We want to add a nano quadcopter to our indoor range. It's a radio-controlled toy for teenagers and adults who fly in the living room: no camera, no payload, just something small and quick. Plan on 100,000 a year. It has to drop into the compartment we already have in the handset box, 70 x 70 mm and 25 mm deep, with the propellers on and standing at any angle. Keep it under 15 g ready to fly. At half charge it should still lift at least 1.4 times its own weight, or it will feel dead on the stick.

It must work with our 2.4 GHz handset out to 50 m in a clear hall. Charging is from our existing USB lead, which has the charger built in: 4.2 V, 0.2 A, ending in a two-pole JST SH plug with 1.0 mm pitch. I'd like seven minutes of hovering on a charge, at about 3 W, and a full recharge within 45 minutes. The pilot has to be able to tell nose from tail in a dim room.

People will fly it into walls, furniture and carpet. It should survive a 2 m fall onto a wooden floor, and a blocked propeller must not burn anything out. Propellers will get lost and bent, so the owner must be able to change one at home in a minute with nothing more than a small tool from the box, and must not be able to mix up the types without noticing. There needs to be a proper off switch that can be reached without opening anything.

---

**What the brief comes down to**

Flight loads are small and crashes are not. At 13.8 g the weight is 0.135 N, so each rotor carries about 0.039 N in hover once 13% is lost on the pods, arms and guard spokes. A 2 m fall brings 0.0138 × 9.81 × 2 = 0.27 J. Mass, the 70 mm square and the 0.2 A charger pull against the seven minutes.

**Fitting four rotors into 70 mm**

1. **30 mm propellers on a 31.8 mm square.** The rotor axes lie 22.5 mm from the middle. Tips pass 1.8 mm apart, and the swept width is 31.8 + 30 = 61.8 mm. Propellers of 34 mm would need 35.8 mm between axes and fill 69.8 mm, leaving no room to lift the aircraft out. They would cut ideal hover power by about an eighth (30/34), and I give that up. Two guard rings with 0.8 mm walls would leave the tips 0.1 mm of clearance each and would add mass, so nothing stands between neighbours. Bare tips can cut a face or an eye, so one guard runs round the outside of all four, in the 4.1 mm left on each side. Its rim is 1 mm thick and 1.6 mm high, level with the blades and 1.2 mm clear of the tips, or 1 mm where neighbouring arcs meet. That makes the aircraft 31.8 + 2 × 17.2 = 66.2 mm wide. The guard takes 0.6 g of the 1.8 g that would be free without it, and shortens the flight a little.

2. **Direct drive.** The motor is a bought brushed coreless type, 6 × 12 mm, with its own two bronze bushes and a 0.8 mm shaft. At 47,000 rpm a propeller needs about 0.20 mN m, against 1.2 mN m at stall. The motor then needs 0.55 mV s × 4,922 rad/s = 2.7 V, plus 0.44 A × 1.6 ohm = 0.7 V. With 0.4 V lost in the supply, the cell must stand near 3.85 V. At half charge (3.7 V) the rotors reach about 45,000 rpm. A gear stage would add a pinion, a wheel and a second shaft to each rotor for torque that isn't needed.

**Where the cell goes, and how much cell**

3. **Cell under the board.** The cell measures 16.5 × 15 × 8 mm. Laid on top of the board, it would reach 21.5 mm above the floor, and its corners would stand in the propellers' sweep, which comes within 7.5 mm of the middle. Below, it lies in a tray whose floor is 1.2 mm off the ground.

4. **100 mAh, which misses the flight time.** Hover takes about 0.30 A a motor, 1.2 A in all, so 0.1 Ah lasts 5 minutes. Seven minutes needs 140 mAh at this weight, and about 150 mAh once the larger cell's own mass has raised the current to 1.3 A. That adds about 1.4 g, and takes 45 minutes at 0.2 A before the charge tapers. I keep the lighter cell. Seven minutes would leave none of the 45 charging minutes for the taper, and bring the weight to 13.8 + 1.4 = 15.2 g, over the 15 g allowed. But 1.2 A is the worst case: at the 36,600 rpm of hover a motor needs only 2.1 + 0.5 = 2.6 V, and 4 × 0.30 × 2.6 = 3.1 W is 0.8 A from the cell, if the diode across each motor keeps its current flowing between pulses. So the draw must be measured with the guard on. If it stays near 1.2 A, I ask the buyer: about five minutes in the air, or seven at 15.2 g, with less lift and a recharge that overruns?

**One board as the frame**

5. **An X-shaped FR4 board, 0.8 mm thick, clamped between two shells.** The alternative is a small central board on a moulded frame. Motor leads would then run the length of each arm, and the lamps in the pods would need wires of their own. With the board reaching the pods, each motor is soldered about 2 mm from its can. A 6.2 mm ring locates each 6.0 mm can, and a notch lets its leads up.

6. **Lamps under the pod tips,** blue in front and red behind, shine out through windows in the lower shell.

**Holding motors and shells through a crash**

7. **Lower shell in PP, with 0.8 mm general walls.** Each motor stands on ledges in an open four-ribbed cage. Two ribs are 5.8 mm apart and spring 0.1 mm each onto the can. The canopy's cap stops the can 0.2 mm above its seat. A foot under each cage takes the landing.

8. **Four screws and four snap hoops.** The screws sit 15.3 mm out, which leaves the pod tips free to gape, so a hoop at each tip snaps over a lug on the canopy. The catch is 0.4 mm. Over posts 4.8 mm long and 0.75 mm thick, the strain is 1.5 × 0.75 × 0.4 / 4.8² = 2 %, which suits PP better than a stiffer plastic.

9. **Canopy in ABS, about 1 mm thick,** for a glossy outside and firm screw bosses. The guard is moulded on it, with two 1 mm spokes at each pod. They stand 60° to either side of the arm's line, clear of the snap hoops, and run down to the seam at their roots, so that the mould needs no slides. They cover 21 of the 707 mm² under each rotor, or 3%, and I count the same share of lift as lost.

10. **Foam over the cell.** Two 1.5 mm pads fill a 2.7 mm gap. One covers the pouch's face; the other bears on bare board.

**Changing a propeller at home**

11. **A press fit on three crush flats,** made for 10 to 20 N on or off. The hub stands 0.6 mm above the cap's lip, so a 0.5 mm fork goes under it. The fork, which isn't in the model yet, comes in the box: a strip of hard stainless steel, 6 mm wide and 30 mm long, with a 1.2 mm slot for the shaft. It slides in below the guard's rim, rests on the lip and is pressed down at its outer end. A 20 N grip bends it to 20 × 5 / 0.25 = 400 MPa, less than half of what such strip bears. A pip under each blade, and one under each matching cage, marks the anticlockwise hand.

**Switching, blocked rotors and wiring**

12. **The slide switch works MOSFETs.** Its contacts carry 0.3 A, and full throttle takes 1.7 A. The lever stands 1.2 mm proud of the rear waist, below the charge socket.

13. **Current cut-out.** A blocked motor draws 2.3 A. The controller stops all four when one exceeds 1 A for 50 ms: 2.3² × 1.6 × 0.05 = 0.42 J, which warms 0.14 g of copper by 8 K. At part throttle a blocked motor can stay just under 1 A, and 1² × 1.6 = 1.6 W then warms that copper by 30 K a second at first. The controller needs a second, lower limit before release.

14. **Eleven wires:** eight motor leads, two cell leads and a 31 mm quarter-wave aerial looped under the crown. None crosses a moving joint.

**Making**

- Lower shell (PP) and canopy (ABS): injection moulded in two-plate tools, which 100,000 a year justifies. The mould halves close in the lower shell's windows on faces that are flat or lean 3° or more, so it needs no slides.
- Propellers: PA6, injection moulded, one tool for each hand, 200,000 a year of each. The blades part at 0.2 mm edges.
- Board: etched, routed and reflowed, with ring clearance that allows for 0.1 mm of routing error.
- Pads: adhesive foam, die cut.
- Fork: stamped from hard stainless strip and deburred.
- Bought: motors, cell, switch, socket, aerial wire and 1.2 × 4 mm thread-forming screws.

**Assembly and service**

1. Reflow the board, solder the aerial, fix its loop with two epoxy beads, then program and test.
2. Press the motors into the lower shell, like hands on each diagonal, leads folded up.
3. Stick both pads on the cell, solder its leads with the switch off, and lay it in the tray.
4. Lower the board over the cans and solder the motor leads from above.
5. Snap on the canopy and drive four screws from below to 15 N mm.
6. Press on the propellers with each pod standing on its foot.

Changing a cell means removing the board, so it is a bench repair.

**Check against the brief**

- Compartment 70 × 70 × 25 mm: met, 66.2 × 66.2 × 22.0 mm with propellers at any angle.
- Under 15 g: to be weighed; 13.8 g by estimate (motors 5.0, cell 2.8, board and leads 1.8, lower shell 1.6, canopy with guard 2.0, propellers 0.3, screws and pads 0.3).
- Lift 1.4 times weight at half charge: to be tested. Estimate 4 × 0.059 × 0.87 / 0.135 = 1.5, but only 1.38, a miss, if a 150 mAh cell brings the weight to 15.2 g, or 0.149 N.
- Seven minutes at 3 W: missed, about 5 minutes at the worst-case 3.7 × 1.2 = 4.4 W; the true draw has still to be measured.
- Recharge in 45 minutes: to be tested; 30 minutes at 0.2 A, plus the taper.
- Existing charging lead: the plug fits, with a two-pole JST SH socket of 1.0 mm pitch, good for 1 A, wired straight to the cell; the lead's polarity and the cell's rating for 0.2 A, or 2 C, must be confirmed.
- 50 m radio reach: to be tested with the aerial looped; I have yet to ask the buyer for the handset's protocol, which the radio must match.
- Nose from tail: to be tested; the lamps differ in colour, but how well they show in flight is not yet known.
- Off switch: met, reachable from outside by a lever 1.2 mm proud, and it cuts the supply of motors and controller.
- Propeller change: to be tested, for the one minute, for grip after repeated changes and for whether owners notice the 0.2 mm pips, since either hand fits any shaft; if they don't, the hands need different colours.
- Blocked propeller: missed at part throttle until the cut-out has its second limit, then to be tested; 8 K calculated at full throttle.
- 2 m fall, and flights into walls and furniture: to be tested.

Weak spots: propellers still open from above and below, with tips at 4,922 × 0.015 = 74 m/s; a guard that a hard knock may bend onto the tips or snap off its spokes; PP jaws that may relax, leaving the can to its ledges and cap; and canopy walls of only 0.5 mm beside the charge socket. All stay open: a toy-safety laboratory must judge the propellers, which may need bars across the guard; falls must show whether the guard and the socket's walls need thickening; and the jaws' grip must be measured after ageing.

**A short flight**

The model that follows has the 100 mAh cell, and no tray for a larger one. The choice of cell holds up release, because the tray is moulded to fit it.

design.py (build123d, millimetres) builds the pieces and their assembly, and ends with product, the parts list, where each made piece names the folder of its shop programs. Its other words: bodies: what moves as one, the first standing still; joins: how the copies of a body hold; joints: a tree, each at 0 in the pose drawn; holds_by: the pair that keeps a setting, or hand, or load; flexible: thin and springy; stops: copies that meet at the end of a range; cables: drawn only; order: each copy with the way it comes from, and how far; show: about six seconds of the product at work; in_place: wound, tied or threaded where it sits; yearly: how many are made in a year; spec: the ratings, loads, sizes and flows of such a product; drives: what moves each axis; balances: it walks, flies, swims or balances.

FILE: design.py
"""Nano quadcopter: one X-shaped flight board between two moulded shells, with four coreless motors that drive the propellers directly."""
import functools
import math

from build123d import *


# ---- Plan, shared by the board and both shells
ARM = 22.5  # from the middle to each rotor axis
ARM_ANGLES = (135, 45, 315, 225)  # front left, front right, rear right, rear left
WAIST = 19.6
SIDE_R = 14.5  # concave sides
POD_D = 9.0
BLEND_R = 1.5  # between side and pod
DRAFT = 0.6
SHUT_OFF = 3  # draft of the faces on which the halves of a mould close
LEAD_IN = 0.3  # at the mouths of bores
SWELL = 0.2  # the domes start this far outside the plan and are trimmed to it, which leaves a land at the seam
RIM = 0.8  # least height of that land

# ---- Heights
BOARD_Z = 12.7  # underside of the board above the feet
BOARD_T = 0.8
SEAM_Z = BOARD_Z + BOARD_T
MOTOR_Z = 16.4  # front face of the cans
HUB_Z = 18.6  # underside of the propeller hubs, 0.6 over the caps' lips for a prying fork

# ---- Canopy; a dome is (height, softness of its edge, inset from the plan)
CROWN = (5.4, 3.8, -SWELL)
CROWN_ROOM = (4.3, 3.1, 0.85)  # leaves a wall of 1 mm
CAP_D = 8.2  # pod cap, above its foot
CAP_ROUND = 0.5
CAP_DISH_D, CAP_LIP = 6.6, 0.3  # a low lip rings each cap's top
CAP_HOLE = 3.2
CAP_BLEND = 0.7  # where an arm runs into its cap
CAP_T = 1.1  # its top
CAP_BORE, CAP_PLAY = 6.2, 0.2  # room round the can and over it
CAP_H = MOTOR_Z - SEAM_Z + CAP_PLAY + CAP_T
HUMP_W, HUMP_L, HUMP_H, HUMP_ROUND = 5.3, 6.0, 4.1, 0.4  # over the charge socket
HUMP_OUT = 0.25  # its foot stands this far proud of the waist
HUMP_RISE = 5  # degrees by which its roof climbs into the crown
LUG_R, LUG_H, LUG_SPAN = 5.1, 1.0, 40  # catch at each pod's tip, 0.4 under the hoop's bar
LUG_RAMP = 0.7  # height of its 30 degree lead-in
GUARD_R, GUARD_T, GUARD_H, GUARD_SPAN = 16.2, 1.0, 1.6, 238  # rim round each rotor's outside, 1.2 clear of the tips; neighbours run into each other
SPOKE_W, SPOKE_AT = 1.0, 60  # two carry each rim, this many degrees to either side of the arm's line, clear of the hoop

# ---- Screws
SCREW_AT = 15.3  # along each arm
SCREW_D, SCREW_L, SCREW_HEAD, SCREW_HEAD_H = 1.2, 4.0, 2.0, 0.8
FLANGE_D, FLANGE_T = 2.6, 0.25  # spreads the 40 N of a screw driven to 15 N mm over 3.8 mm2 of PP, 11 MPa
SCREW_PITCH = 0.4
SCREW_CLEAR, PILOT_D, PILOT_DEPTH = 1.4, 0.95, 2.9  # 2.4 of thread, and 0.5 over the tip
BOSS_D, BOSS_RIB = 3.0, 1.2  # the canopy's boss, and the rib that ties it to both walls
WELL_D, WELL_FLOOR = 2.8, 0.8  # the head's well in the lower shell

# ---- Lower shell, in PP for its thin walls and snap hoops; depths run down from the board
WALL = 0.8
BELLY = (6.3, 4.2, -SWELL)
BELLY_ROOM = (5.5, 3.6, WALL)
TRAY_L, TRAY_W, TRAY_DEPTH, TRAY_CORNER, TRAY_ROUND = 19.5, 17.8, 11.5, 1.8, 1.2  # leaves the cell 0.5 or more all round
VENT_D, VENT_R, VENT_W, VENT_SPAN = 5.4, 5.8, 1.8, 46
DIMPLE_D, DIMPLE_DEPTH, DIMPLE_AT = 1.8, 0.1, (7.1, -6.5)  # in two corners of the tray's floor
CUP_DEPTH, CUP_ROUND, CUP_BORE = 4.2, 0.8, 7.1
RIB_W, RIB_R, RIB_INBOARD = 1.6, 4.05, 5.0  # motor cage; the ribs widen from this at the shut-off angle
CAGE_DEPTH, CROSS_T, FOOT_D = 11.7, 1.4, 1.5
CAGE_BORE = 6.2  # clear of the can
JAW_GAP, JAW_DEPTH = 5.8, 6.6  # the two side ribs spring 0.1 each onto the can from this depth on
LEDGE_GAP = 4.8  # between the ledges that carry the motor
LEAD_WAY_R = 4.1  # room for the leads between can and inboard rib
HOOP_RI, HOOP_RO, HOOP_SPAN, POST_SPAN = 4.7, 5.4, 90, 13  # snap hoop at each pod's tip, at its bar
HOOP_LEAN = 0.2  # its outside is this much further in at the root
HOOP_BAR, HOOP_ROOT = 0.9, 2.8  # height of its bar, depth of its posts
HOOP_PLAY = 0.2  # over the lug
HOOP_UNDER = BOARD_T + LUG_H + HOOP_PLAY  # underside of the bar
RELIEF_SPAN = 110  # the cup is cut away behind each hoop, so that its posts bend over their whole length
SWITCH_NOTCH = (8.4, 1.6)  # width and depth

# ---- Propeller, in PA6, which moulds thinnest
PROP_D = 30.0
HUB_D, HUB_H, HUB_DOME = 2.9, 3.4, 1.3
NUB_D, NUB_OUT = 0.7, 0.4  # on both flanks of the hub: one takes the gate, the other balances it
HUB_BORE, HUB_BORE_DEPTH = 0.9, 2.6  # its floor stops on the shaft's end
HUB_GRIP = 0.76  # inside three crush flats, which flow into the room between them: 10 to 20 N on or off
PIP_D, PIP_H, PIP_AT = 0.7, 0.2, 2.6  # a pip under the blade roots, and under the cage, tells the anticlockwise hand
BLADE_Z = 1.4  # blade axis above the hub's underside
BLADE_PITCH, BLADE_STEEPEST = 18, 28  # advance in a turn, and the angle that the root keeps to
BLADE_CAMBER = 0.06  # of the width
BLADE_EDGE = 0.2  # land along both edges, in which the mould parts
FOIL = [(0.06, 0.6), (0.3, 1), (0.7, 0.8)]  # round nose and long tail: share of the width behind the leading edge, and of the swelling there
BLADE = [(0.8, 1.6, 0.8), (2.0, 2.0, 0.75), (3.8, 2.9, 0.7), (5.5, 3.5, 0.65), (7.2, 3.9, 0.62), (9.0, 4.0, 0.6),
         (10.8, 3.8, 0.6), (12.4, 3.2, 0.6), (13.6, 2.4, 0.55), (14.4, 1.5, 0.5), (14.8, 0.9, 0.42), (PROP_D / 2, 0.3, 0.35)]
BLADE_ANGLES = (43, 133, 44, 135)

# ---- Coreless motor 6 x 12; depths run down from its front face
MOTOR_D, MOTOR_L, CAN_WALL = 6.0, 12.0, 0.3
NOSE_D, NOSE_H = 2.2, 0.8
SHAFT_D, SHAFT_OUT, SHAFT_IN = 0.8, 4.8, 11.3
TUBE_D, TUBE_END, BUSH_D, BUSH_L, BUSH_PLAY = 1.8, 8.8, 1.4, 1.2, 0.04
MAGNET_D, MAGNET_FROM, MAGNET_TO = 4.2, 1.6, 8.4
COIL_OD, COIL_ID, COIL_FROM, COIL_TO = 5.1, 4.5, 1.6, 9.8
COMMUTATOR_D, COMMUTATOR_END, CARRIER_T, END_PLAY = 1.4, 11.1, 0.6, 0.1
END_CAP_H, END_CAP_WALL = 1.8, 0.6
BRUSH_W, BRUSH_T, BRUSH_AT = 0.5, 0.15, 10.7

# ---- Board
RING_D = 6.2  # routed to 0.1 either way, so it always clears the can
NOTCH_W, NOTCH_ROUND = 2.0, 0.5  # the leads rise through a notch in each ring
LEAD_D = 0.5  # motor leads, AWG 30
LEAD_AT = (17.45, 0.85)  # their pads on top: along the arm and to each side
CELL_LEAD_D, CELL_LEAD_HOLE = 0.8, 1.1  # AWG 26
CELL_LEAD_AT = ((8.1, -2.6), (5.0, -2.8))  # plated holes for plus and minus
AERIAL_D, AERIAL_L, AERIAL_HOLE = 0.4, 31, 0.6  # quarter-wave wire, and its plated hole
AERIAL_AT = (12.3, -1.9)  # along the front right arm and across it
AERIAL_R, AERIAL_Z = 4.4, 1.8  # its loop under the crown
BEAD_D, BEAD_H, BEAD_ANGLES = 1.6, 2.4, (162, 300)  # two beads of glue keep its first mode over 2 kHz, against the rotors' 0.8

CELL_L, CELL_W, CELL_T = 16.5, 15.0, 8.0  # overall, with circuit and tape
TAPE_L, TAPE_STEP = 4.0, 1.2  # taped tab end
CELL_Z = BOARD_Z - TRAY_DEPTH + WALL + CELL_T  # its top; it lies on the tray's floor
PAD_T, PAD_ROUND = 1.5, 1.0  # both pads; together they are squeezed by 0.3, and give 0.8 more if the cell swells
SPACER_X, SPACER_Y, SPACER_BAR = (-8.0, 3.9), (-5.3, 7.3), 7.8  # a tee that bears on the bare board between the parts

# ---- Slide switch under the rear edge, charge socket above it
SWITCH_L, SWITCH_W, SWITCH_H, SWITCH_Y = 6.7, 2.6, 1.4, -8.1  # C&K PCM12 without pegs
TERMINALS_X, TERMINAL = (2.25, -0.75, -2.25), (0.4, 1.0, 0.15)  # its terminals 1 to 3 and their size
LEVER_W, LEVER_OUT, LEVER_T, SWITCH_TRAVEL = 1.2, 1.6, 0.8, 1.5
SOCKET_W, SOCKET_L, SOCKET_H, SOCKET_PITCH = 4.0, 4.25, 2.9, 1.0  # JST SH, two poles, side entry
SOCKET_Y = -9.3  # its mouth
SOCKET_PLAY = 0.15

UP = (Align.CENTER, Align.CENTER, Align.MIN)
DOWN = (Align.CENTER, Align.CENTER, Align.MAX)
SLOPE = math.tan(math.radians(DRAFT))
SHUT_SLOPE = math.tan(math.radians(SHUT_OFF))


def on_arms(distance, z=0):
    """A place on each arm, with x pointing outward."""
    return [Rot(Z=angle) * Pos(distance, 0, z) for angle in ARM_ANGLES]


def plan():
    """Four concave sides that blend into four round pods."""
    with BuildSketch() as outline:
        Rectangle(ARM * math.sqrt(2), ARM * math.sqrt(2))
        with PolarLocations(WAIST / 2 + SIDE_R, 4):
            Circle(SIDE_R, mode=Mode.SUBTRACT)
        with Locations(*on_arms(ARM)):
            Circle(POD_D / 2)
        fillet([v for v in outline.vertices() if math.hypot(v.X, v.Y) < ARM], BLEND_R)
    return outline.sketch


@functools.cache
def dome(height, soft, inset, way=1):
    """A pillow that rises (way 1) or hangs (way -1) from the four concave sides and runs out into half-round arms.
    One eighth is lofted through ribs from rim to ridge, then mirrored and patterned; the arms end inside the pods."""
    centres = [place.position for place in PolarLocations(WAIST / 2 + SIDE_R, 4).local_locations]
    radius, along, end = SIDE_R + inset, Vector(1, 1).normalized(), ARM - 2
    sweep_angle = math.pi / 4 + math.asin((end - centres[1].dot(along)) / radius)

    def lifted(p):
        fullness = math.prod(math.tanh(max((p - c).length - radius, 0) / soft) for c in centres)
        return Vector(p.X, p.Y, way * (height * math.sqrt(round(fullness, 9)) - 0.05))

    ribs = []
    for share in (k / 8 for k in range(9)):
        rim = centres[1] + Vector(math.sin(share * sweep_angle), -math.cos(share * sweep_angle)) * radius
        ridge = along * end * share
        ribs.append(Edge.make_spline([lifted(ridge + (rim - ridge) * math.cos(k * math.pi / 16)) for k in range(9)], parameters=list(range(9))))
    eighth = Shell.make_loft([Wire(rib) for rib in ribs]).face()
    other = eighth.mirror(Plane((0, 0, 0), z_dir=(1, -1, 0)))
    tip = Face(Wire([ribs[-1], mirrored := ribs[-1].mirror(Plane((0, 0, 0), z_dir=(1, -1, 0))), Edge.make_line(ribs[-1] @ 0, mirrored @ 0)]))
    faces = [face.rotate(Axis.Z, 90 * k) for k in range(4) for face in (eighth, other, tip)]
    base = Face(Wire([edge for face in faces for edge in face.edges() if all(abs(v.Z + way * 0.05) < 1e-4 for v in edge.vertices())]))
    return Solid(Shell([*faces, base])).fix()


def turned(profile, span=360, start=None, rounds=()):
    """A profile of (radius, z) turned about z, centred on +x unless a start angle is given; rounds: (corner number, radius)."""
    with BuildPart() as ring:
        with BuildSketch(Plane.XZ.rotated((0, 0, -span / 2 if start is None else start))) as section:
            with BuildLine():
                Polyline(*profile, close=True)
            make_face()
            for corner, radius in rounds:
                fillet(section.vertices().sort_by_distance(profile[corner])[0], radius)
        revolve(axis=Axis.Z, revolution_arc=span)
    return ring.part


def tube(outer, inner, z0, z1):
    """A plain sleeve along z."""
    return turned([(inner / 2, z0), (outer / 2, z0), (outer / 2, z1), (inner / 2, z1)])


def cap_bore():
    """Room for a can in the canopy."""
    r, top = CAP_BORE / 2, CAP_H - CAP_T
    return turned([(0, -1), (r + LEAD_IN, -1), (r + LEAD_IN, 0), (r + top * SLOPE, LEAD_IN), (r, top), (0, top)], rounds=[(4, 0.3)])


def socket_tunnel():
    """Room for the charge socket, open to the rear."""
    with BuildPart() as tunnel:
        with BuildSketch(Plane.XY.offset(SOCKET_H + SOCKET_PLAY)):
            with Locations((0, SOCKET_Y + SOCKET_L + 0.3)):
                Rectangle(SOCKET_W + 2 * SOCKET_PLAY, SOCKET_L + 2, align=(Align.CENTER, Align.MAX))
        extrude(amount=-SOCKET_H - 1, taper=-DRAFT)
    return tunnel.part


def hump_back():
    """The plane of the hump's rear face, which looks forward."""
    return Plane(Location((0, -WAIST / 2 - HUMP_OUT, 0), (-90 - SHUT_OFF, 0, 0)))


def guard():
    """A quarter of the guard: a rim level with one rotor's blades, on two spokes that run out below them; x points outward."""
    low, root = HUB_Z + BLADE_Z - SEAM_Z - GUARD_H / 2, POD_D / 2 - 0.8
    outer, middle, lean = GUARD_R + GUARD_T, GUARD_R + GUARD_T / 2, GUARD_H * SLOPE
    rim = turned([(GUARD_R, low), (outer, low), (outer - lean, low + GUARD_H), (GUARD_R + lean, low + GUARD_H)], GUARD_SPAN)
    with BuildPart() as spoke:
        with BuildSketch():
            Rectangle(outer, SPOKE_W, align=(Align.MIN, Align.CENTER))
        extrude(amount=low + GUARD_H, taper=DRAFT)
        with BuildSketch(Plane.XZ):
            Polygon((root, 0.1), (middle, low - 0.7), (middle, low + GUARD_H / 2), (GUARD_R + 0.1, low + GUARD_H / 2), (GUARD_R - 0.4, low - 0.1), (root, 2.6), align=None)
        extrude(amount=SPOKE_W, both=True, mode=Mode.INTERSECT)
    with BuildPart() as quarter:
        add(rim)
        for side in (-1, 1):
            add(spoke.part, rotation=(0, 0, side * SPOKE_AT))
    return quarter.part


def make_canopy():
    """Upper shell; z = 0 is the face that bears on the board."""
    foot, cap, lip = POD_D / 2, CAP_D / 2, CAP_H + CAP_LIP
    pod_cap = turned([(0, 0), (foot + SWELL, 0), (foot + SWELL, RIM + 0.05), (cap + 0.05, RIM + 0.7), (cap - 0.05, lip), (CAP_DISH_D / 2, lip), (CAP_DISH_D / 2 - 0.1, CAP_H), (0, CAP_H)],
                     rounds=[(3, 0.6), (4, CAP_ROUND)])
    lug = turned([(foot - 0.4, 0), (HOOP_RI, 0), (LUG_R, LUG_RAMP), (LUG_R, LUG_H), (foot - 0.4, LUG_H)], LUG_SPAN)
    crown, hollow, outline, bore, tunnel, quarter = dome(*CROWN), dome(*CROWN_ROOM), plan(), cap_bore(), socket_tunnel(), guard()
    with BuildPart() as room:
        add(hollow)
        with BuildSketch(Plane.XY.offset(-0.1)):
            with Locations(*on_arms(SCREW_AT)):
                Circle(BOSS_D / 2)
                Rectangle(BOSS_RIB, POD_D)
        extrude(amount=CAP_H, taper=-DRAFT, mode=Mode.SUBTRACT)  # screw bosses and their ribs
    with BuildPart() as hump:
        with BuildSketch():
            with Locations((0, -WAIST / 2 - 2 * HUMP_OUT)):
                Rectangle(HUMP_W + 0.1, HUMP_L + 2 * HUMP_OUT, align=(Align.CENTER, Align.MIN))
        extrude(amount=2 * HUMP_H, taper=DRAFT)
        split(bisect_by=hump_back())
        split(bisect_by=Plane(Location((0, -WAIST / 2, HUMP_H), (HUMP_RISE, 0, 0))), keep=Keep.BOTTOM)
        roof = hump.faces().sort_by(Axis.Z)[-1].edges().sort_by(Axis.X)
        fillet([roof[0], roof[-1]], HUMP_ROUND)
    with BuildPart() as canopy:
        add(crown)
        with Locations(*on_arms(ARM)):
            add(pod_cap)
        fillet([e for e in canopy.edges().filter_by(GeomType.BSPLINE) if e.center().Z > 0.1 and min((e.center() - pod.position).length for pod in on_arms(ARM)) < foot + 1.5], CAP_BLEND)
        Cylinder(ARM, RIM, align=UP)
        extrude(outline, amount=2 * CAP_H, mode=Mode.INTERSECT)
        add(hump.part)
        with Locations(*on_arms(ARM)):
            add(lug)
            add(quarter)
        add(room.part, mode=Mode.SUBTRACT)
        add(tunnel, mode=Mode.SUBTRACT)
        with Locations(*on_arms(ARM)):
            add(bore, mode=Mode.SUBTRACT)
            Cylinder(CAP_HOLE / 2, 2 * CAP_H, align=UP, mode=Mode.SUBTRACT)
        with Locations(*on_arms(SCREW_AT)):
            Cylinder(PILOT_D / 2, PILOT_DEPTH, align=UP, mode=Mode.SUBTRACT)
            Cone(PILOT_D / 2 + 0.2, PILOT_D / 2, 0.2, align=UP, mode=Mode.SUBTRACT)  # lead-in
    return canopy.part


def tray(inset):
    """The cell tray's outside or, with an inset, its room."""
    with BuildPart() as block:
        with BuildSketch():
            RectangleRounded(TRAY_L - 2 * inset, TRAY_W - 2 * inset, TRAY_CORNER - inset)
        extrude(amount=inset - TRAY_DEPTH, taper=DRAFT)
        fillet(block.edges().group_by(Axis.Z)[0], TRAY_ROUND - inset)
    return block.part


def rib(x0, x1, top, bottom, draft=SLOPE):
    """A bar along x with the cage ribs' sides, which lean at the shut-off angle; its ends have plain draft."""
    with BuildPart() as bar:
        for z in (top, bottom):
            with BuildSketch(Plane.XY.offset(z)):
                with Locations(((x0 + x1) / 2, 0)):
                    Rectangle(x1 - x0 - 2 * (top - z) * draft, RIB_W + 2 * (CAGE_DEPTH + z) * SHUT_SLOPE)
        loft(ruled=True)
    return bar.part


def cage_room():
    """Room for a motor: the cup's bore, a funnel, two jaws, ledges under the can, and the way for the leads."""
    seat, floor = MOTOR_Z - MOTOR_L - BOARD_Z, CROSS_T - CAGE_DEPTH
    r, clear, grip, ledge = CUP_BORE / 2, CAGE_BORE / 2, JAW_GAP / 2, LEDGE_GAP / 2
    bore = turned([(0, 0), (r, 0), (r - 0.15, 1.2 - CUP_DEPTH), (clear + 0.05, 0.4 - CUP_DEPTH), (clear, seat), (ledge, seat), (ledge - 0.03, floor), (0, floor)], start=180)
    jaw = turned([(grip - 0.02, seat), (r, seat), (r, 2 - JAW_DEPTH), (grip, -JAW_DEPTH)], 60)
    lead_way = rib(-LEAD_WAY_R, 0, 0, floor)
    with BuildPart() as room:
        add(bore)
        with PolarLocations(0, 2, start_angle=90):
            add(jaw, mode=Mode.SUBTRACT)
        add(lead_way)
    return room.part


def cage():
    """A cup, and four ribs that meet in a cross over a small foot; x points outward."""
    cup = turned([(0, 0), (POD_D / 2 + 0.1, 0), (POD_D / 2 - 0.2, -CUP_DEPTH), (0, -CUP_DEPTH)], start=20, rounds=[(2, CUP_ROUND)])
    foot = turned([(0, CROSS_T - CAGE_DEPTH), (FOOT_D / 2, CROSS_T - CAGE_DEPTH), (FOOT_D / 2 - 0.05, -BOARD_Z), (0, -BOARD_Z)], rounds=[(2, 0.4)])
    along, across = rib(-RIB_INBOARD, RIB_R, -2, -CAGE_DEPTH), rib(-RIB_R, RIB_R, -2, -CAGE_DEPTH)
    with BuildPart() as basket:
        add(along)
        add(across, rotation=(0, 0, 90))
        fillet([e for e in basket.edges().group_by(Axis.Z)[0] if math.hypot(e.center().X, e.center().Y) > RIB_R - 0.5], 0.7)
        add(cup)
        add(foot)
    return basket.part


def wedge(span, z0, z1, taper):
    """A sector about +x that spans that angle at z0 and narrows toward z1 by the taper."""
    half = POD_D * math.tan(math.radians(span / 2))
    with BuildPart() as sector:
        with BuildSketch(Plane.XY.offset(z0)):
            Polygon((0, 0), (POD_D, -half), (POD_D, half), align=None)
        extrude(amount=z1 - z0, taper=taper)
    return sector.part


def hoop_inside(z):
    """A point on the hoop's inner cone, which leans at the shut-off angle."""
    return HOOP_RI + (z - HOOP_UNDER) * SHUT_SLOPE, z


def hoop():
    """Two posts on the cup and a bar that snaps over the canopy's lug; the lamp shines out between them."""
    top, root = HOOP_UNDER + HOOP_BAR, CUP_BORE / 2 + 0.1
    frame = turned([(root, -HOOP_ROOT), hoop_inside(-HOOP_ROOT), hoop_inside(top - 0.3), (HOOP_RI + 0.2, top), (HOOP_RO, top), (HOOP_RO - HOOP_LEAN, -HOOP_ROOT - 0.4), (root, 0.1 - CUP_DEPTH)],
                   RELIEF_SPAN, rounds=[(1, 0.2), (4, 0.2), (5, 0.8)])
    ends, window = wedge(HOOP_SPAN, top + 0.1, -CUP_DEPTH, DRAFT), wedge(HOOP_SPAN - 2 * POST_SPAN, HOOP_UNDER, -CUP_DEPTH, -DRAFT)
    with BuildPart() as catch:
        add(frame)
        add(ends, mode=Mode.INTERSECT)
        add(window, mode=Mode.SUBTRACT)
    return catch.part


def hoop_relief():
    """What is cut from the cup's rim behind a hoop."""
    return wedge(RELIEF_SPAN, -HOOP_ROOT, 1, -SHUT_OFF)


def switch_notch():
    """Room for the switch in the rear rim."""
    with BuildPart() as notch:
        with BuildSketch(Plane.XY.offset(-SWITCH_NOTCH[1])):
            with Locations((0, -WAIST / 2)):
                Rectangle(SWITCH_NOTCH[0], 4)
        extrude(amount=SWITCH_NOTCH[1] + 1, taper=-SHUT_OFF)
    return notch.part


def vents():
    """One round and four curved vents in the tray's floor."""
    with BuildSketch(Plane.XY.offset(-TRAY_DEPTH - 1)) as holes:
        Circle(VENT_D / 2)
        for angle in ARM_ANGLES:
            SlotArc(Edge.make_circle(VENT_R, start_angle=angle - VENT_SPAN / 2, end_angle=angle + VENT_SPAN / 2), VENT_W)
    return holes.sketch


def make_lower_shell():
    """Cell tray, arms, motor cages and snap hoops in one moulding; z = 0 is the face that carries the board."""
    belly, hollow, outline, box, box_room = dome(*BELLY, -1), dome(*BELLY_ROOM, -1), plan(), tray(0), tray(WALL)
    basket, basket_room, catch, relief, notch, holes, mark = cage(), cage_room(), hoop(), hoop_relief(), switch_notch(), vents(), pip(PIP_H)
    with BuildPart() as room:
        add(hollow)
        with BuildSketch(Plane.XY.offset(0.1)):
            with Locations(*on_arms(SCREW_AT)):
                Rectangle(WELL_D + 2 * WALL, POD_D)
        extrude(amount=-BELLY[0], taper=-DRAFT, mode=Mode.SUBTRACT)  # screw bosses, wall to wall
        with BuildSketch(Plane.XY.offset(-2 * LEAD_IN)):
            RectangleRounded(TRAY_L - 2 * WALL - 0.1, TRAY_W - 2 * WALL - 0.1, TRAY_CORNER - WALL)
        extrude(amount=2 * LEAD_IN + 0.1, taper=-25)  # lead-in for the cell
    with BuildPart() as shell:
        add(belly)
        with Locations(*on_arms(ARM)):
            add(basket)
        Cylinder(ARM, RIM, align=DOWN)
        extrude(outline, amount=-BOARD_Z - 1, mode=Mode.INTERSECT)
        add(box)
        with Locations(*on_arms(ARM)):
            add(relief, mode=Mode.SUBTRACT)
            add(catch)
        add(room.part, mode=Mode.SUBTRACT)
        add(box_room, mode=Mode.SUBTRACT)
        with Locations(*on_arms(ARM)):
            add(basket_room, mode=Mode.SUBTRACT)
        add(notch, mode=Mode.SUBTRACT)
        extrude(holes, amount=WALL + 1.5, mode=Mode.SUBTRACT)
        with PolarLocations(0, 2):
            with Locations((*DIMPLE_AT, DIMPLE_DEPTH - TRAY_DEPTH)):
                Cylinder(DIMPLE_D / 2, WALL, align=DOWN, mode=Mode.SUBTRACT)
        with Locations(*on_arms(ARM - PIP_AT, -CAGE_DEPTH)[1::2]):
            add(mark)
        with Locations(*on_arms(SCREW_AT)):
            Cylinder(SCREW_CLEAR / 2, 2 * WELL_FLOOR, align=DOWN, mode=Mode.SUBTRACT)
        with Locations(*on_arms(SCREW_AT, -WELL_FLOOR)):
            Cone(WELL_D / 2 + CUP_DEPTH * SLOPE, WELL_D / 2, CUP_DEPTH, align=DOWN, mode=Mode.SUBTRACT)
    return shell.part


def blade_slope(radius):
    """Rise of the chord for each millimetre of width."""
    return min(BLADE_PITCH / (2 * math.pi * radius), math.tan(math.radians(BLADE_STEEPEST)))


def mean_line(radius, width, share, hand):
    """A point in the middle of a blade's section, that share of the width behind the leading edge."""
    ahead = width * (0.5 - share)
    return Vector(radius, hand * ahead, BLADE_Z + ahead * blade_slope(radius) + 4 * BLADE_CAMBER * width * share * (1 - share))


def blade(hand):
    """One thin, twisted, cambered blade along +x; hand 1 leads toward +y and turns anticlockwise."""
    foil, sections = [(0, 0), *FOIL, (1, 0)], []
    steps = [math.sqrt(share) for share, _ in foil]
    for radius, width, thick in BLADE:
        lower, upper = ([mean_line(radius, width, share, hand) + Vector(0, 0, side * (BLADE_EDGE + swell * (thick - BLADE_EDGE)) / 2) for share, swell in foil] for side in (-1, 1))
        sections.append(Wire([Edge.make_spline(lower, parameters=steps), Edge.make_line(lower[-1], upper[-1]), Edge.make_spline(upper, parameters=steps), Edge.make_line(upper[0], lower[0])]))
    return Solid.make_loft(sections)


def pip(root):
    """A small round mark that hangs from z = 0, and reaches so far up into what carries it."""
    return turned([(0, root), (PIP_D / 2, root), (PIP_D / 2 - 0.05, -PIP_H), (0, -PIP_H)], rounds=[(2, 0.15)])


def propeller(hand):
    """Domed hub and two blades; z = 0 is the hub's underside."""
    wing, root = blade(hand), BLADE[1][2] / 2
    mark = Pos(PIP_AT, 0, BLADE_Z - root / 2) * pip(root)
    hub = turned([(0, 0), (HUB_D / 2, 0), (HUB_D / 2, HUB_H), (0, HUB_H)], start=60, rounds=[(1, 0.3), (2, HUB_DOME)])
    with BuildPart() as prop:
        add(hub)
        with Locations((0, 0, BLADE_Z)):
            Cylinder(NUB_D / 2, HUB_D + 2 * NUB_OUT, rotation=(90, 0, 0))
        with PolarLocations(0, 2):
            add(wing)
            if hand > 0:
                add(mark)
        with BuildSketch():
            Circle(HUB_BORE / 2)
            RegularPolygon(HUB_GRIP / 2, 3, major_radius=False, mode=Mode.INTERSECT)
        extrude(amount=HUB_BORE_DEPTH, mode=Mode.SUBTRACT)
        Cone(HUB_BORE / 2 + 0.15, HUB_GRIP / 2 - 0.02, LEAD_IN, align=UP, mode=Mode.SUBTRACT)  # lead-in
    return prop.part


def make_propeller_cw():
    return propeller(-1)


def make_propeller_ccw():
    return propeller(1)


def ring_hole():
    """The way through the board for a can and, on its inboard side, for its leads; x points outward."""
    with BuildSketch() as hole:
        Circle(RING_D / 2)
        RectangleRounded(LEAD_WAY_R, NOTCH_W, NOTCH_ROUND, align=(Align.MAX, Align.CENTER))
    return hole.sketch


def make_flight_board():
    """The load-bearing frame: a notched ring for each motor, a screw hole in each arm, and holes for the cell's leads and the aerial."""
    outline, ring = plan(), ring_hole()
    with BuildPart() as board:
        with BuildSketch():
            add(outline)
            with Locations(*on_arms(ARM)):
                add(ring, mode=Mode.SUBTRACT)
            with Locations(*on_arms(SCREW_AT)):
                Circle(SCREW_CLEAR / 2, mode=Mode.SUBTRACT)
            with Locations(*CELL_LEAD_AT):
                Circle(CELL_LEAD_HOLE / 2, mode=Mode.SUBTRACT)
            with Locations(Rot(Z=ARM_ANGLES[1]) * Pos(*AERIAL_AT)):
                Circle(AERIAL_HOLE / 2, mode=Mode.SUBTRACT)
        extrude(amount=BOARD_T)
    return board.part


def make_cell_pad():
    """Adhesive foam over the pouch's whole face, so that no part under the board can reach the foil."""
    with BuildPart() as pad:
        with BuildSketch():
            RectangleRounded(CELL_L - TAPE_L, CELL_W, PAD_ROUND)
        extrude(amount=PAD_T)
    return pad.part


def spacer_corners():
    """The tee of the spacer pad, anticlockwise."""
    (left, right), (rear, front), half = SPACER_X, SPACER_Y, SPACER_BAR / 2
    return [(-half, rear), (right, rear), (right, front), (-half, front), (-half, half), (left, half), (left, -half), (-half, -half)]


def make_spacer_pad():
    """Adhesive foam, thicker than the parts under the board are high; it takes the cell's blow in a crash on some 130 mm2."""
    with BuildPart() as pad:
        with BuildSketch() as tee:
            Polygon(*spacer_corners(), align=None)
            fillet(tee.vertices(), PAD_ROUND / 2)
        extrude(amount=PAD_T)
    return pad.part


def make_motor_can():
    r = MOTOR_D / 2
    return turned([(TUBE_D / 2, NOSE_H), (NOSE_D / 2, NOSE_H), (NOSE_D / 2, 0), (r, 0), (r, -MOTOR_L), (r - CAN_WALL, -MOTOR_L), (r - CAN_WALL, -CAN_WALL), (TUBE_D / 2, -CAN_WALL)], rounds=[(3, 0.4)])


def make_motor_bearing_tube():
    return tube(TUBE_D, BUSH_D, -TUBE_END, NOSE_H)


def make_motor_bush():
    return tube(BUSH_D, SHAFT_D + BUSH_PLAY, 0, BUSH_L)


def make_motor_magnet():
    return tube(MAGNET_D, TUBE_D, -MAGNET_TO, -MAGNET_FROM)


def make_motor_end_cap():
    r, floor, top = MOTOR_D / 2 - CAN_WALL, END_CAP_WALL - MOTOR_L, END_CAP_H - MOTOR_L
    return turned([(0, -MOTOR_L), (r, -MOTOR_L), (r, top), (r - END_CAP_WALL, top), (r - END_CAP_WALL, floor), (0, floor)])


def make_motor_brush():
    """A leaf from the end cap's wall that lies on the commutator."""
    with BuildPart() as brush:
        with BuildSketch(Plane.XY.offset(-BRUSH_AT)):
            with Locations((-0.4, COMMUTATOR_D / 2)):
                Rectangle(MOTOR_D / 2, BRUSH_T, align=Align.MIN)
            Circle(MOTOR_D / 2 - CAN_WALL - END_CAP_WALL, mode=Mode.INTERSECT)
        extrude(amount=BRUSH_W / 2, both=True)
    return brush.part


def make_motor_shaft():
    with BuildPart() as shaft:
        with Locations((0, 0, -SHAFT_IN)):
            Cylinder(SHAFT_D / 2, SHAFT_IN + SHAFT_OUT, align=UP)
        chamfer(shaft.edges().filter_by(GeomType.CIRCLE), 0.1)
    return shaft.part


def make_motor_winding():
    return tube(COIL_OD, COIL_ID, -COIL_TO, -COIL_FROM)


def make_motor_commutator():
    """Three segments on a disc that carries the winding; its collar limits the end play."""
    with BuildPart() as commutator:
        with Locations((0, 0, -COIL_TO)):
            Cylinder(COIL_ID / 2, CARRIER_T, align=UP)
        with Locations((0, 0, -COMMUTATOR_END)):
            Cylinder(COMMUTATOR_D / 2, COMMUTATOR_END - TUBE_END - END_PLAY, align=UP)
            with PolarLocations(COMMUTATOR_D / 2, 3):
                Box(0.2, 0.1, COMMUTATOR_END - COIL_TO, align=UP, mode=Mode.SUBTRACT)
        Cylinder(SHAFT_D / 2, 2 * MOTOR_L, mode=Mode.SUBTRACT)
    return commutator.part


def make_cell():
    """Foil pouch; z = 0 is its top, on which the pad sticks."""
    with BuildPart() as cell:
        with Locations((-TAPE_L / 2, 0)):
            Box(CELL_L - TAPE_L, CELL_W, CELL_T, align=DOWN)
        fillet(cell.edges() - cell.faces().sort_by(Axis.X)[-1].edges(), 1.2)
    return cell.part


def make_cell_tab_end():
    """Tabs and protection circuit, folded down and wrapped in polyimide tape."""
    with BuildPart() as end:
        with Locations(((CELL_L - TAPE_L) / 2, 0, -TAPE_STEP)):
            Box(TAPE_L, CELL_W, CELL_T - TAPE_STEP, align=DOWN)
        fillet(end.edges() - end.faces().sort_by(Axis.X)[0].edges(), 0.8)
    return end.part


def make_switch_body():
    """Side-actuated slide switch that hangs from z = 0, with four solder tabs and three terminals."""
    with BuildPart() as body:
        Box(SWITCH_L, SWITCH_W, SWITCH_H, align=DOWN)
        with GridLocations(SWITCH_L + 0.5, SWITCH_W - 0.5, 2, 2):
            Box(0.5, 0.5, 0.15, align=DOWN)
        with Locations(*[(x, SWITCH_W / 2) for x in TERMINALS_X]):
            Box(*TERMINAL, align=(Align.CENTER, Align.MIN, Align.MAX))
        with Locations((0, -SWITCH_W / 2, -SWITCH_H / 2)):
            Box(LEVER_W + SWITCH_TRAVEL, 1, LEVER_T + 0.1, mode=Mode.SUBTRACT)
        with Locations((0, 0, -SWITCH_H / 2)):
            Box(2 * LEVER_W + SWITCH_TRAVEL, SWITCH_W - 0.8, LEVER_T + 0.1, mode=Mode.SUBTRACT)
    return body.part


def make_switch_lever():
    with BuildPart() as lever:
        with Locations((0, 0, -SWITCH_H / 2)):
            Box(LEVER_W, SWITCH_W / 2 + LEVER_OUT, LEVER_T, align=(Align.CENTER, Align.MAX, Align.CENTER))
            chamfer(lever.edges().filter_by(Axis.Z).group_by(Axis.Y)[0], 0.15)
            Box(2 * LEVER_W, SWITCH_W - 0.9, LEVER_T)
    return lever.part


def make_charge_socket():
    """JST SH side-entry header; its mouth lies on y = 0, and the off-centre pins and side grooves key the plug."""
    mouth = (Align.CENTER, Align.MIN, Align.MIN)
    with BuildPart() as socket:
        Box(SOCKET_W, SOCKET_L, SOCKET_H, align=mouth)
        with Locations((0, 0, 0.5)):
            Box(SOCKET_W - 1.2, SOCKET_L - 1, SOCKET_H - 0.9, align=mouth, mode=Mode.SUBTRACT)
        with Locations((0, 0, 0.9)):
            Box(SOCKET_W - 0.6, SOCKET_L - 1, 0.6, align=mouth, mode=Mode.SUBTRACT)
    return socket.part


def make_charge_pin():
    with BuildPart() as pin:
        with Locations((0, SOCKET_L - 1, SOCKET_H - 1.1)):
            Box(0.2, 2.4, 0.5, align=(Align.CENTER, Align.MAX, Align.CENTER))
    return pin.part


def make_aerial():
    """Rises from its plated hole, bends over and loops round under the crown; x runs along the front right arm."""
    x, y = AERIAL_AT
    bend, lean = 0.8, math.atan2(y, x) + math.acos(AERIAL_R / math.hypot(x, y))
    foot, touch = Vector(x, y, AERIAL_Z), Vector(AERIAL_R * math.cos(lean), AERIAL_R * math.sin(lean), AERIAL_Z)
    loop = math.degrees((AERIAL_L - AERIAL_Z - (touch - foot).length) / AERIAL_R)
    with BuildPart() as aerial:
        with BuildLine():
            FilletPolyline((x, y, -BOARD_T), foot, touch, radius=bend)
            add(Edge.make_circle(AERIAL_R, Plane.XY.offset(AERIAL_Z), math.degrees(lean), math.degrees(lean) + loop))
        with BuildSketch(Plane.XY.offset(-BOARD_T)):
            with Locations(AERIAL_AT):
                Circle(AERIAL_D / 2)
        sweep()
    return aerial.part


def make_aerial_bead():
    """A bead of glue that stands on the board and encloses the aerial's loop; x points away from the loop's centre."""
    drop = turned([(0, 0), (BEAD_D / 2, 0), (BEAD_D / 2 - 0.15, BEAD_H), (0, BEAD_H)], rounds=[(2, 0.5)])
    with BuildPart() as bead:
        add(drop)
        with Locations((-AERIAL_R, 0, AERIAL_Z)):
            Torus(AERIAL_R, AERIAL_D / 2, rotation=(0, 0, 180), mode=Mode.SUBTRACT)
    return bead.part


def make_screw():
    """Blunt thread-forming screw for plastics, with a flanged pan head and a cross recess."""
    r, head, flange = SCREW_D / 2, SCREW_HEAD / 2, FLANGE_D / 2
    blank = turned([(0, -SCREW_L), (r - 0.15, -SCREW_L), (r, 0.15 - SCREW_L), (r, 0), (flange, 0), (flange, FLANGE_T), (head, FLANGE_T), (head, SCREW_HEAD_H), (0, SCREW_HEAD_H)], rounds=[(7, 0.35)])
    with BuildPart() as screw:
        add(blank)
        with Locations((0, 0, SCREW_HEAD_H)):
            with PolarLocations(0, 2, angular_range=180):
                Box(1.2, 0.3, 0.45, align=DOWN, mode=Mode.SUBTRACT)
    return screw.part


def motor_lead(place, side, colour):
    """From the end cap, under the can's rim, up inside the inboard rib, through the ring's notch and over onto its pad."""
    bottom, rise, bend = MOTOR_Z - MOTOR_L, -MOTOR_D / 2 - 0.3, 3 * LEAD_D
    way = [((0, 0.6, bottom), (0, 0, -1)), ((rise / 2, 0.5, bottom + rise / 2), (-1, 0, 0)), ((rise, 0.5, bottom), (0, 0, 1)),
           ((rise, 0.5, SEAM_Z + 0.6 - bend), (0, 0, 1)), ((rise - bend, 0.6, SEAM_Z + 0.6), (-1, 0.1, 0)), ((LEAD_AT[0] - ARM - 0.5, 0.7, SEAM_Z + 0.4), (-1, 0.1, -0.55))]
    frame = Plane(place)
    return {"d": LEAD_D, "finish": f"{colour} plastic",
            "through": [["airframe", list(frame.from_local_coords((x, side * y, z))), list(frame.from_local_coords((u, side * v, w)) - frame.origin)] for (x, y, z), (u, v, w) in way]}


def cell_lead(hole, colour):
    """From the front of the taped end, along it and up through its hole in the board: 13 mm, enough to solder it with the cell lying beside the board."""
    (x, y), z = hole, CELL_Z - TAPE_STEP + CELL_LEAD_D / 2
    way = [((min(x, CELL_L / 2 - 0.8), CELL_W / 2 - 0.8, z), (0, -1, 0)), ((x, y + BOARD_Z - z, z), (0, -1, 0)), ((x, y, BOARD_Z), (0, 0, 1))]
    return {"d": CELL_LEAD_D, "finish": f"{colour} plastic", "through": [["airframe", list(at), list(to)] for at, to in way]}


if __name__ == "__main__":
    cw, ccw, screw, pin = make_propeller_cw(), make_propeller_ccw(), make_screw(), make_charge_pin()
    can, bearing_tube, bush, magnet, end_cap, brush = make_motor_can(), make_motor_bearing_tube(), make_motor_bush(), make_motor_magnet(), make_motor_end_cap(), make_motor_brush()
    shaft, winding, commutator = make_motor_shaft(), make_motor_winding(), make_motor_commutator()
    bead = make_aerial_bead()
    motors = on_arms(ARM, MOTOR_Z)
    hubs = [Location(place.position, (0, 0, angle)) for place, angle in zip(on_arms(ARM, HUB_Z), BLADE_ANGLES)]
    assembly = Compound(children=[
        Location((0, 0, BOARD_Z)) * make_lower_shell(),  # Lower shell-1
        Location((0, 0, BOARD_Z)) * make_flight_board(),  # Flight board-1
        Location((0, 0, SEAM_Z)) * make_canopy(),  # Canopy-1
        *[place * cw for place in hubs[0::2]],  # Clockwise propeller
        *[place * ccw for place in hubs[1::2]],  # Anticlockwise propeller
        *[place * can for place in motors],  # Motor can
        *[place * bearing_tube for place in motors],  # Motor bearing tube
        *[place * Pos(Z=z) * bush for place in motors for z in (NOSE_H - BUSH_L, -TUBE_END)],  # Motor bush
        *[place * magnet for place in motors],  # Motor magnet
        *[place * end_cap for place in motors],  # Motor end cap
        *[place * Rot(Z=angle) * brush for place in motors for angle in (0, 180)],  # Motor brush
        *[place * shaft for place in motors],  # Motor shaft
        *[place * winding for place in motors],  # Motor winding
        *[place * commutator for place in motors],  # Motor commutator
        Location((0, 0, BOARD_Z - PAD_T)) * make_spacer_pad(),  # Spacer pad-1
        Location((-TAPE_L / 2, 0, BOARD_Z - 2 * PAD_T)) * make_cell_pad(),  # Cell pad-1
        Location((0, 0, CELL_Z)) * make_cell(),  # Cell-1
        Location((0, 0, CELL_Z)) * make_cell_tab_end(),  # Cell tab end-1
        Location((0, SWITCH_Y, BOARD_Z)) * make_switch_body(),  # Switch body-1
        Location((SWITCH_TRAVEL / 2, SWITCH_Y, BOARD_Z)) * make_switch_lever(),  # Switch lever-1
        Location((0, SOCKET_Y, SEAM_Z)) * make_charge_socket(),  # Charge socket-1
        *[Location((side * SOCKET_PITCH / 2, SOCKET_Y, SEAM_Z)) * pin for side in (-1, 1)],  # Charge pin
        Location((0, 0, SEAM_Z), (0, 0, ARM_ANGLES[1])) * make_aerial(),  # Aerial-1
        *[Rot(Z=angle) * Pos(AERIAL_R, 0, SEAM_Z) * bead for angle in BEAD_ANGLES],  # Aerial bead
        *[place * Rot(X=180) * screw for place in on_arms(SCREW_AT, BOARD_Z - WELL_FLOOR)],  # Screw
    ])

MOTOR = "coreless motor 6 x 12, shaft 0.8, 3.7 V, 62000 rpm free, 1.6 ohm, 0.55 mN m/A, stall 1.2 mN m"
CELL = "lithium polymer pouch cell 801515, 3.7 V, 100 mAh, 30 C, 70 C in bursts, 8 x 15 x 16.5 with protection circuit (trips at 8 A) and leads"
SWITCH = "slide switch SPDT, surface mount, PCM12 without pegs, 6.7 x 2.6, 1.5 mm travel, 0.3 A"
SOCKET = "charge socket JST SH, 2 poles, side entry, 1 A"
ROTORS = ["front left rotor", "front right rotor", "rear right rotor", "rear left rotor"]
PROPELLERS = ["Clockwise propeller-1", "Anticlockwise propeller-1", "Clockwise propeller-2", "Anticlockwise propeller-2"]
HANDS = (-1, 1, -1, 1)
LEAD_COLOURS = {-1: ("red", "blue"), 1: ("white", "black")}  # plus and minus of each hand's motor
LEAD_SIDES = (1, -1)  # looking out along an arm from above, plus goes to the left pad (1, VM) and minus to the right one (2, the MOSFET's drain)
TOP_RPM = 47000


def rotor_parts(n):
    return [f"Motor {part}-{n}" for part in ("shaft", "winding", "commutator")]


def stator_parts(n):
    return [f"Motor {part}-{n}" for part in ("can", "bearing tube", "magnet", "end cap")] + [f"Motor {part}-{2 * n - k}" for part in ("bush", "brush") for k in (1, 0)]


def spin(*turns):
    """Each rotor's angle after so many turns in its own direction."""
    return {rotor: 360 * hand * n for rotor, hand, n in zip(ROTORS, HANDS, turns)}


product = {
    "name": "Nano quadcopter",
    "yearly": 100000,
    "pieces": {
        "Lower shell": {"folder": "lower_shell", "material": "PP", "finish": "#161618 plastic"},
        "Canopy": {"folder": "canopy", "material": "ABS", "finish": "#161618 plastic"},
        "Flight board": {"folder": "flight_board", "material": "FR4", "finish": "#161618 plastic"},
        "Clockwise propeller": {"folder": "propeller_cw", "material": "PA6", "finish": "#2c2d30 plastic"},
        "Anticlockwise propeller": {"folder": "propeller_ccw", "material": "PA6", "finish": "#2c2d30 plastic"},
        "Cell pad": {"folder": "cell_pad", "material": "foam", "finish": "dark grey foam"},
        "Spacer pad": {"folder": "spacer_pad", "material": "foam", "finish": "dark grey foam"},
        "Motor can": {"bought": MOTOR, "material": "steel, nickel plated", "finish": "nickel", "grams": 0.47},
        "Motor bearing tube": {"bought": MOTOR, "material": "brass", "finish": "brass", "grams": 0.06},
        "Motor bush": {"bought": MOTOR, "material": "sintered bronze", "finish": "bronze", "grams": 0.007},
        "Motor magnet": {"bought": MOTOR, "material": "neodymium magnet", "finish": "steel", "grams": 0.45},
        "Motor end cap": {"bought": MOTOR, "material": "PA6", "finish": "white plastic", "grams": 0.03},
        "Motor brush": {"bought": MOTOR, "material": "phosphor bronze", "finish": "brass", "grams": 0.002},
        "Motor shaft": {"bought": MOTOR, "material": "stainless steel", "finish": "steel", "grams": 0.06},
        "Motor winding": {"bought": MOTOR, "material": "enamelled copper", "finish": "copper", "grams": 0.14},
        "Motor commutator": {"bought": MOTOR, "material": "silver alloy on PA6", "finish": "brass", "grams": 0.02},
        "Cell": {"bought": CELL, "material": "foil pouch, lithium polymer", "finish": "silver foil", "grams": 2.5},
        "Cell tab end": {"bought": CELL, "material": "tabs and circuit under polyimide tape", "finish": "#c98f12 plastic", "grams": 0.3},
        "Switch body": {"bought": SWITCH, "material": "zinc steel", "finish": "zinc steel", "grams": 0.05},
        "Switch lever": {"bought": SWITCH, "material": "PA6", "finish": "#c9b58c plastic", "grams": 0.01},
        "Charge socket": {"bought": SOCKET, "material": "PA6", "finish": "#e8e2d0 plastic", "grams": 0.04},
        "Charge pin": {"bought": SOCKET, "material": "brass", "finish": "tin", "grams": 0.002},
        "Aerial": {"bought": "aerial wire 0.4 x 32, insulated, 2.4 GHz", "material": "copper wire in pvc", "finish": "white plastic", "grams": 0.015, "flexible": True},
        "Aerial bead": {"bought": "bead of epoxy resin", "material": "epoxy resin", "finish": "#e8e2d0 plastic", "grams": 0.004},
        "Screw": {"bought": "thread-forming screw for plastics PWB 1.2 x 4, pan head with 2.6 flange, cross recess", "material": "steel, nickel plated", "finish": "nickel", "grams": 0.05,
                  "threads": [{"male": True, "d": SCREW_D, "pitch": -SCREW_PITCH, "from": [0, 0, 0], "to": [0, 0, -SCREW_L]}]},
    },
    "bodies": {
        "airframe": ["Flight board-1"],
        **{rotor: [*rotor_parts(n), prop] for n, (rotor, prop) in enumerate(zip(ROTORS, PROPELLERS), 1)},
        "switch lever": ["Switch lever-1"],
    },
    "joins": [
        *[[f"Motor can-{n}", "Lower shell-1", "press"] for n in range(1, 5)],
        *[[prop, f"Motor shaft-{n}", "press"] for n, prop in enumerate(PROPELLERS, 1)],
        *[[part, "Flight board-1", "solder"] for part in ("Switch body-1", "Charge socket-1", "Aerial-1")],
        *[[f"Aerial bead-{n}", part, "glue"] for n in (1, 2) for part in ("Flight board-1", "Aerial-1")],
        # Each pad sticks by its adhesive underside; the board only presses on them, and lifts off for repairs
        ["Cell-1", "Cell pad-1", "glue"],
        ["Spacer pad-1", "Cell pad-1", "glue"],
        ["Canopy-1", "Lower shell-1", "snap"],
    ],
    "joints": [
        *[{"name": rotor, "type": "hinge", "on": "airframe", "moves": rotor, "at": list(place.position), "axis": [0, 0, 1]} for rotor, place in zip(ROTORS, on_arms(ARM, MOTOR_Z))],
        {"name": "power", "type": "slide", "on": "airframe", "moves": "switch lever", "at": [SWITCH_TRAVEL / 2, SWITCH_Y, BOARD_Z - SWITCH_H / 2], "axis": [-1, 0, 0],
         "range": [0, SWITCH_TRAVEL], "holds_by": ["Switch lever-1", "Switch body-1"]},
    ],
    "stops": [{"joint": "power", "at": end, "between": ["Switch lever-1", "Switch body-1"]} for end in (0, SWITCH_TRAVEL)],
    "drives": [{"joint": rotor, "by": [f"Motor can-{n}", f"Motor shaft-{n}"], "rated": 0.0002, "peak": 0.0012, "speed": TOP_RPM * 6, "brake": False} for n, rotor in enumerate(ROTORS, 1)],
    "balances": True,
    # Rails: VBAT, 3.7 V from the cell through its protection circuit, by two AWG 26 leads to J1: 1.7 A at full throttle (the cell gives 3 A steadily),
    #   3.2 A with one rotor blocked and 5.6 A with all four, where the 0.25 ohm of cell, circuit and leads set the limit (it gives 7 A in bursts);
    #   the charge socket J2 lies straight across it, since the charger (4.2 V, 0.2 A) is built into the USB lead.
    #   VM, 3.7 V: VBAT behind the series MOSFET Q5 (35 A). The slide switch SW1 works Q5's gate, so it is the stop and cuts all four drives.
    #   Both rails are planes and pours, sized for four stalled motors.
    #   +3V0, 40 mA: from VBAT through Q6, which SW1 works too, and the regulator U4, for the controller U1, the inertial sensor U2 (I2C) and the radio U3 (SPI), all on the board.
    #   U1 runs on down to 2.0 V, and four stalled motors leave 2.3 V of the cell.
    #   0.41 A at full speed, 2.3 A stalled, which is the drive's peak. Q1 to Q4 (5 A) pulse their low side, with a flywheel diode (3.5 A in pulses)
    #   and a gate pull-down each. U1 reads each motor's current at a shunt, R15 to R18, and stops all four when one takes over 1 A for 50 ms:
    #   a blocked winding warms by 8 K. There are no brakes or encoders.
    # Lamps: one under each pod's tip, blue in front and red behind, from VM to a pin of U1.
    "cables": [
        *[motor_lead(place, side, colour) for place, hand in zip(on_arms(ARM), HANDS) for side, colour in zip(LEAD_SIDES, LEAD_COLOURS[hand])],
        *[cell_lead(hole, colour) for hole, colour in zip(CELL_LEAD_AT, ("red", "black"))],
    ],
    "order": [
        {"group": "frame", "steps": [
            {"put": ["Flight board-1"]},
            {"put": ["Switch body-1", "Switch lever-1"], "from": [0, 0, -1], "travel": 5},
            {"put": ["Charge socket-1", "Charge pin-1", "Charge pin-2"], "from": [0, 0, 1], "travel": 5},
            {"put": ["Aerial-1"], "from": [0, 0, 1], "travel": 5},
            {"put": ["Aerial bead-1", "Aerial bead-2"], "in_place": "poured"},
        ]},
        {"group": "padded cell", "steps": [
            {"put": ["Cell-1", "Cell tab end-1"]},
            {"put": ["Cell pad-1"], "from": [0, 0, 1], "travel": 5},
            {"put": ["Spacer pad-1"], "from": [0, 0, 1], "travel": 5},
        ]},
        {"put": ["Lower shell-1"]},
        # Each motor is pressed onto its ledges by itself, its leads folded up along the can and lying in the inboard rib's way
        *[{"put": stator_parts(n) + rotor_parts(n), "from": [0, 0, 1], "travel": 14} for n in range(1, 5)],
        # The cell's leads are soldered first, with the switch off; the tray then locates the cell, and the four cans the board.
        # The motors' leads come up through the notches, and are laid on their pads and soldered from above
        {"put": ["@padded cell"], "from": [0, 0, 1], "travel": 15},
        {"put": ["@frame"], "from": [0, 0, 1], "travel": 12},
        {"put": ["Canopy-1"], "from": [0, 0, 1], "travel": 10},
        {"put": [f"Screw-{n}" for n in range(1, 5)], "from": [0, 0, -1], "travel": 16},
        {"put": PROPELLERS, "from": [0, 0, 1], "travel": 6},
    ],
    "show": [
        {"move": {"power": SWITCH_TRAVEL}, "seconds": 0.5},
        {"light": True, "seconds": 0.5},
        {"move": spin(1, 1, 1, 1), "seconds": 1, "steady": True},
        {"move": spin(5, 5, 5, 5), "seconds": 1.5, "steady": True},
        {"move": spin(10, 8, 10, 8), "seconds": 1.3, "steady": True},
        {"move": spin(13, 11, 15, 13), "seconds": 1.3, "steady": True},
    ],
    # A propeller gives 0.064 N for 0.20 mN m at 47000 rpm (blade elements, section drag 0.09, figure of merit 0.39). Half charged, at 3.7 V behind 0.25 ohm,
    # the rotors reach 45000 rpm on 0.41 A and give 0.059 N each: with 13% lost on pods, arms and spokes, 1.5 x the weight; 1.9 x when full, 1.4 x at 3.5 V.
    "spec": {"size": [None, None, 22], "grams": 13.8, "volts": 3.7, "watts": 3, "run_hours": 0.12,
             "loads": [{"on": prop, "newtons": 0.07, "way": [0, 0, 1]} for prop in PROPELLERS]},
}
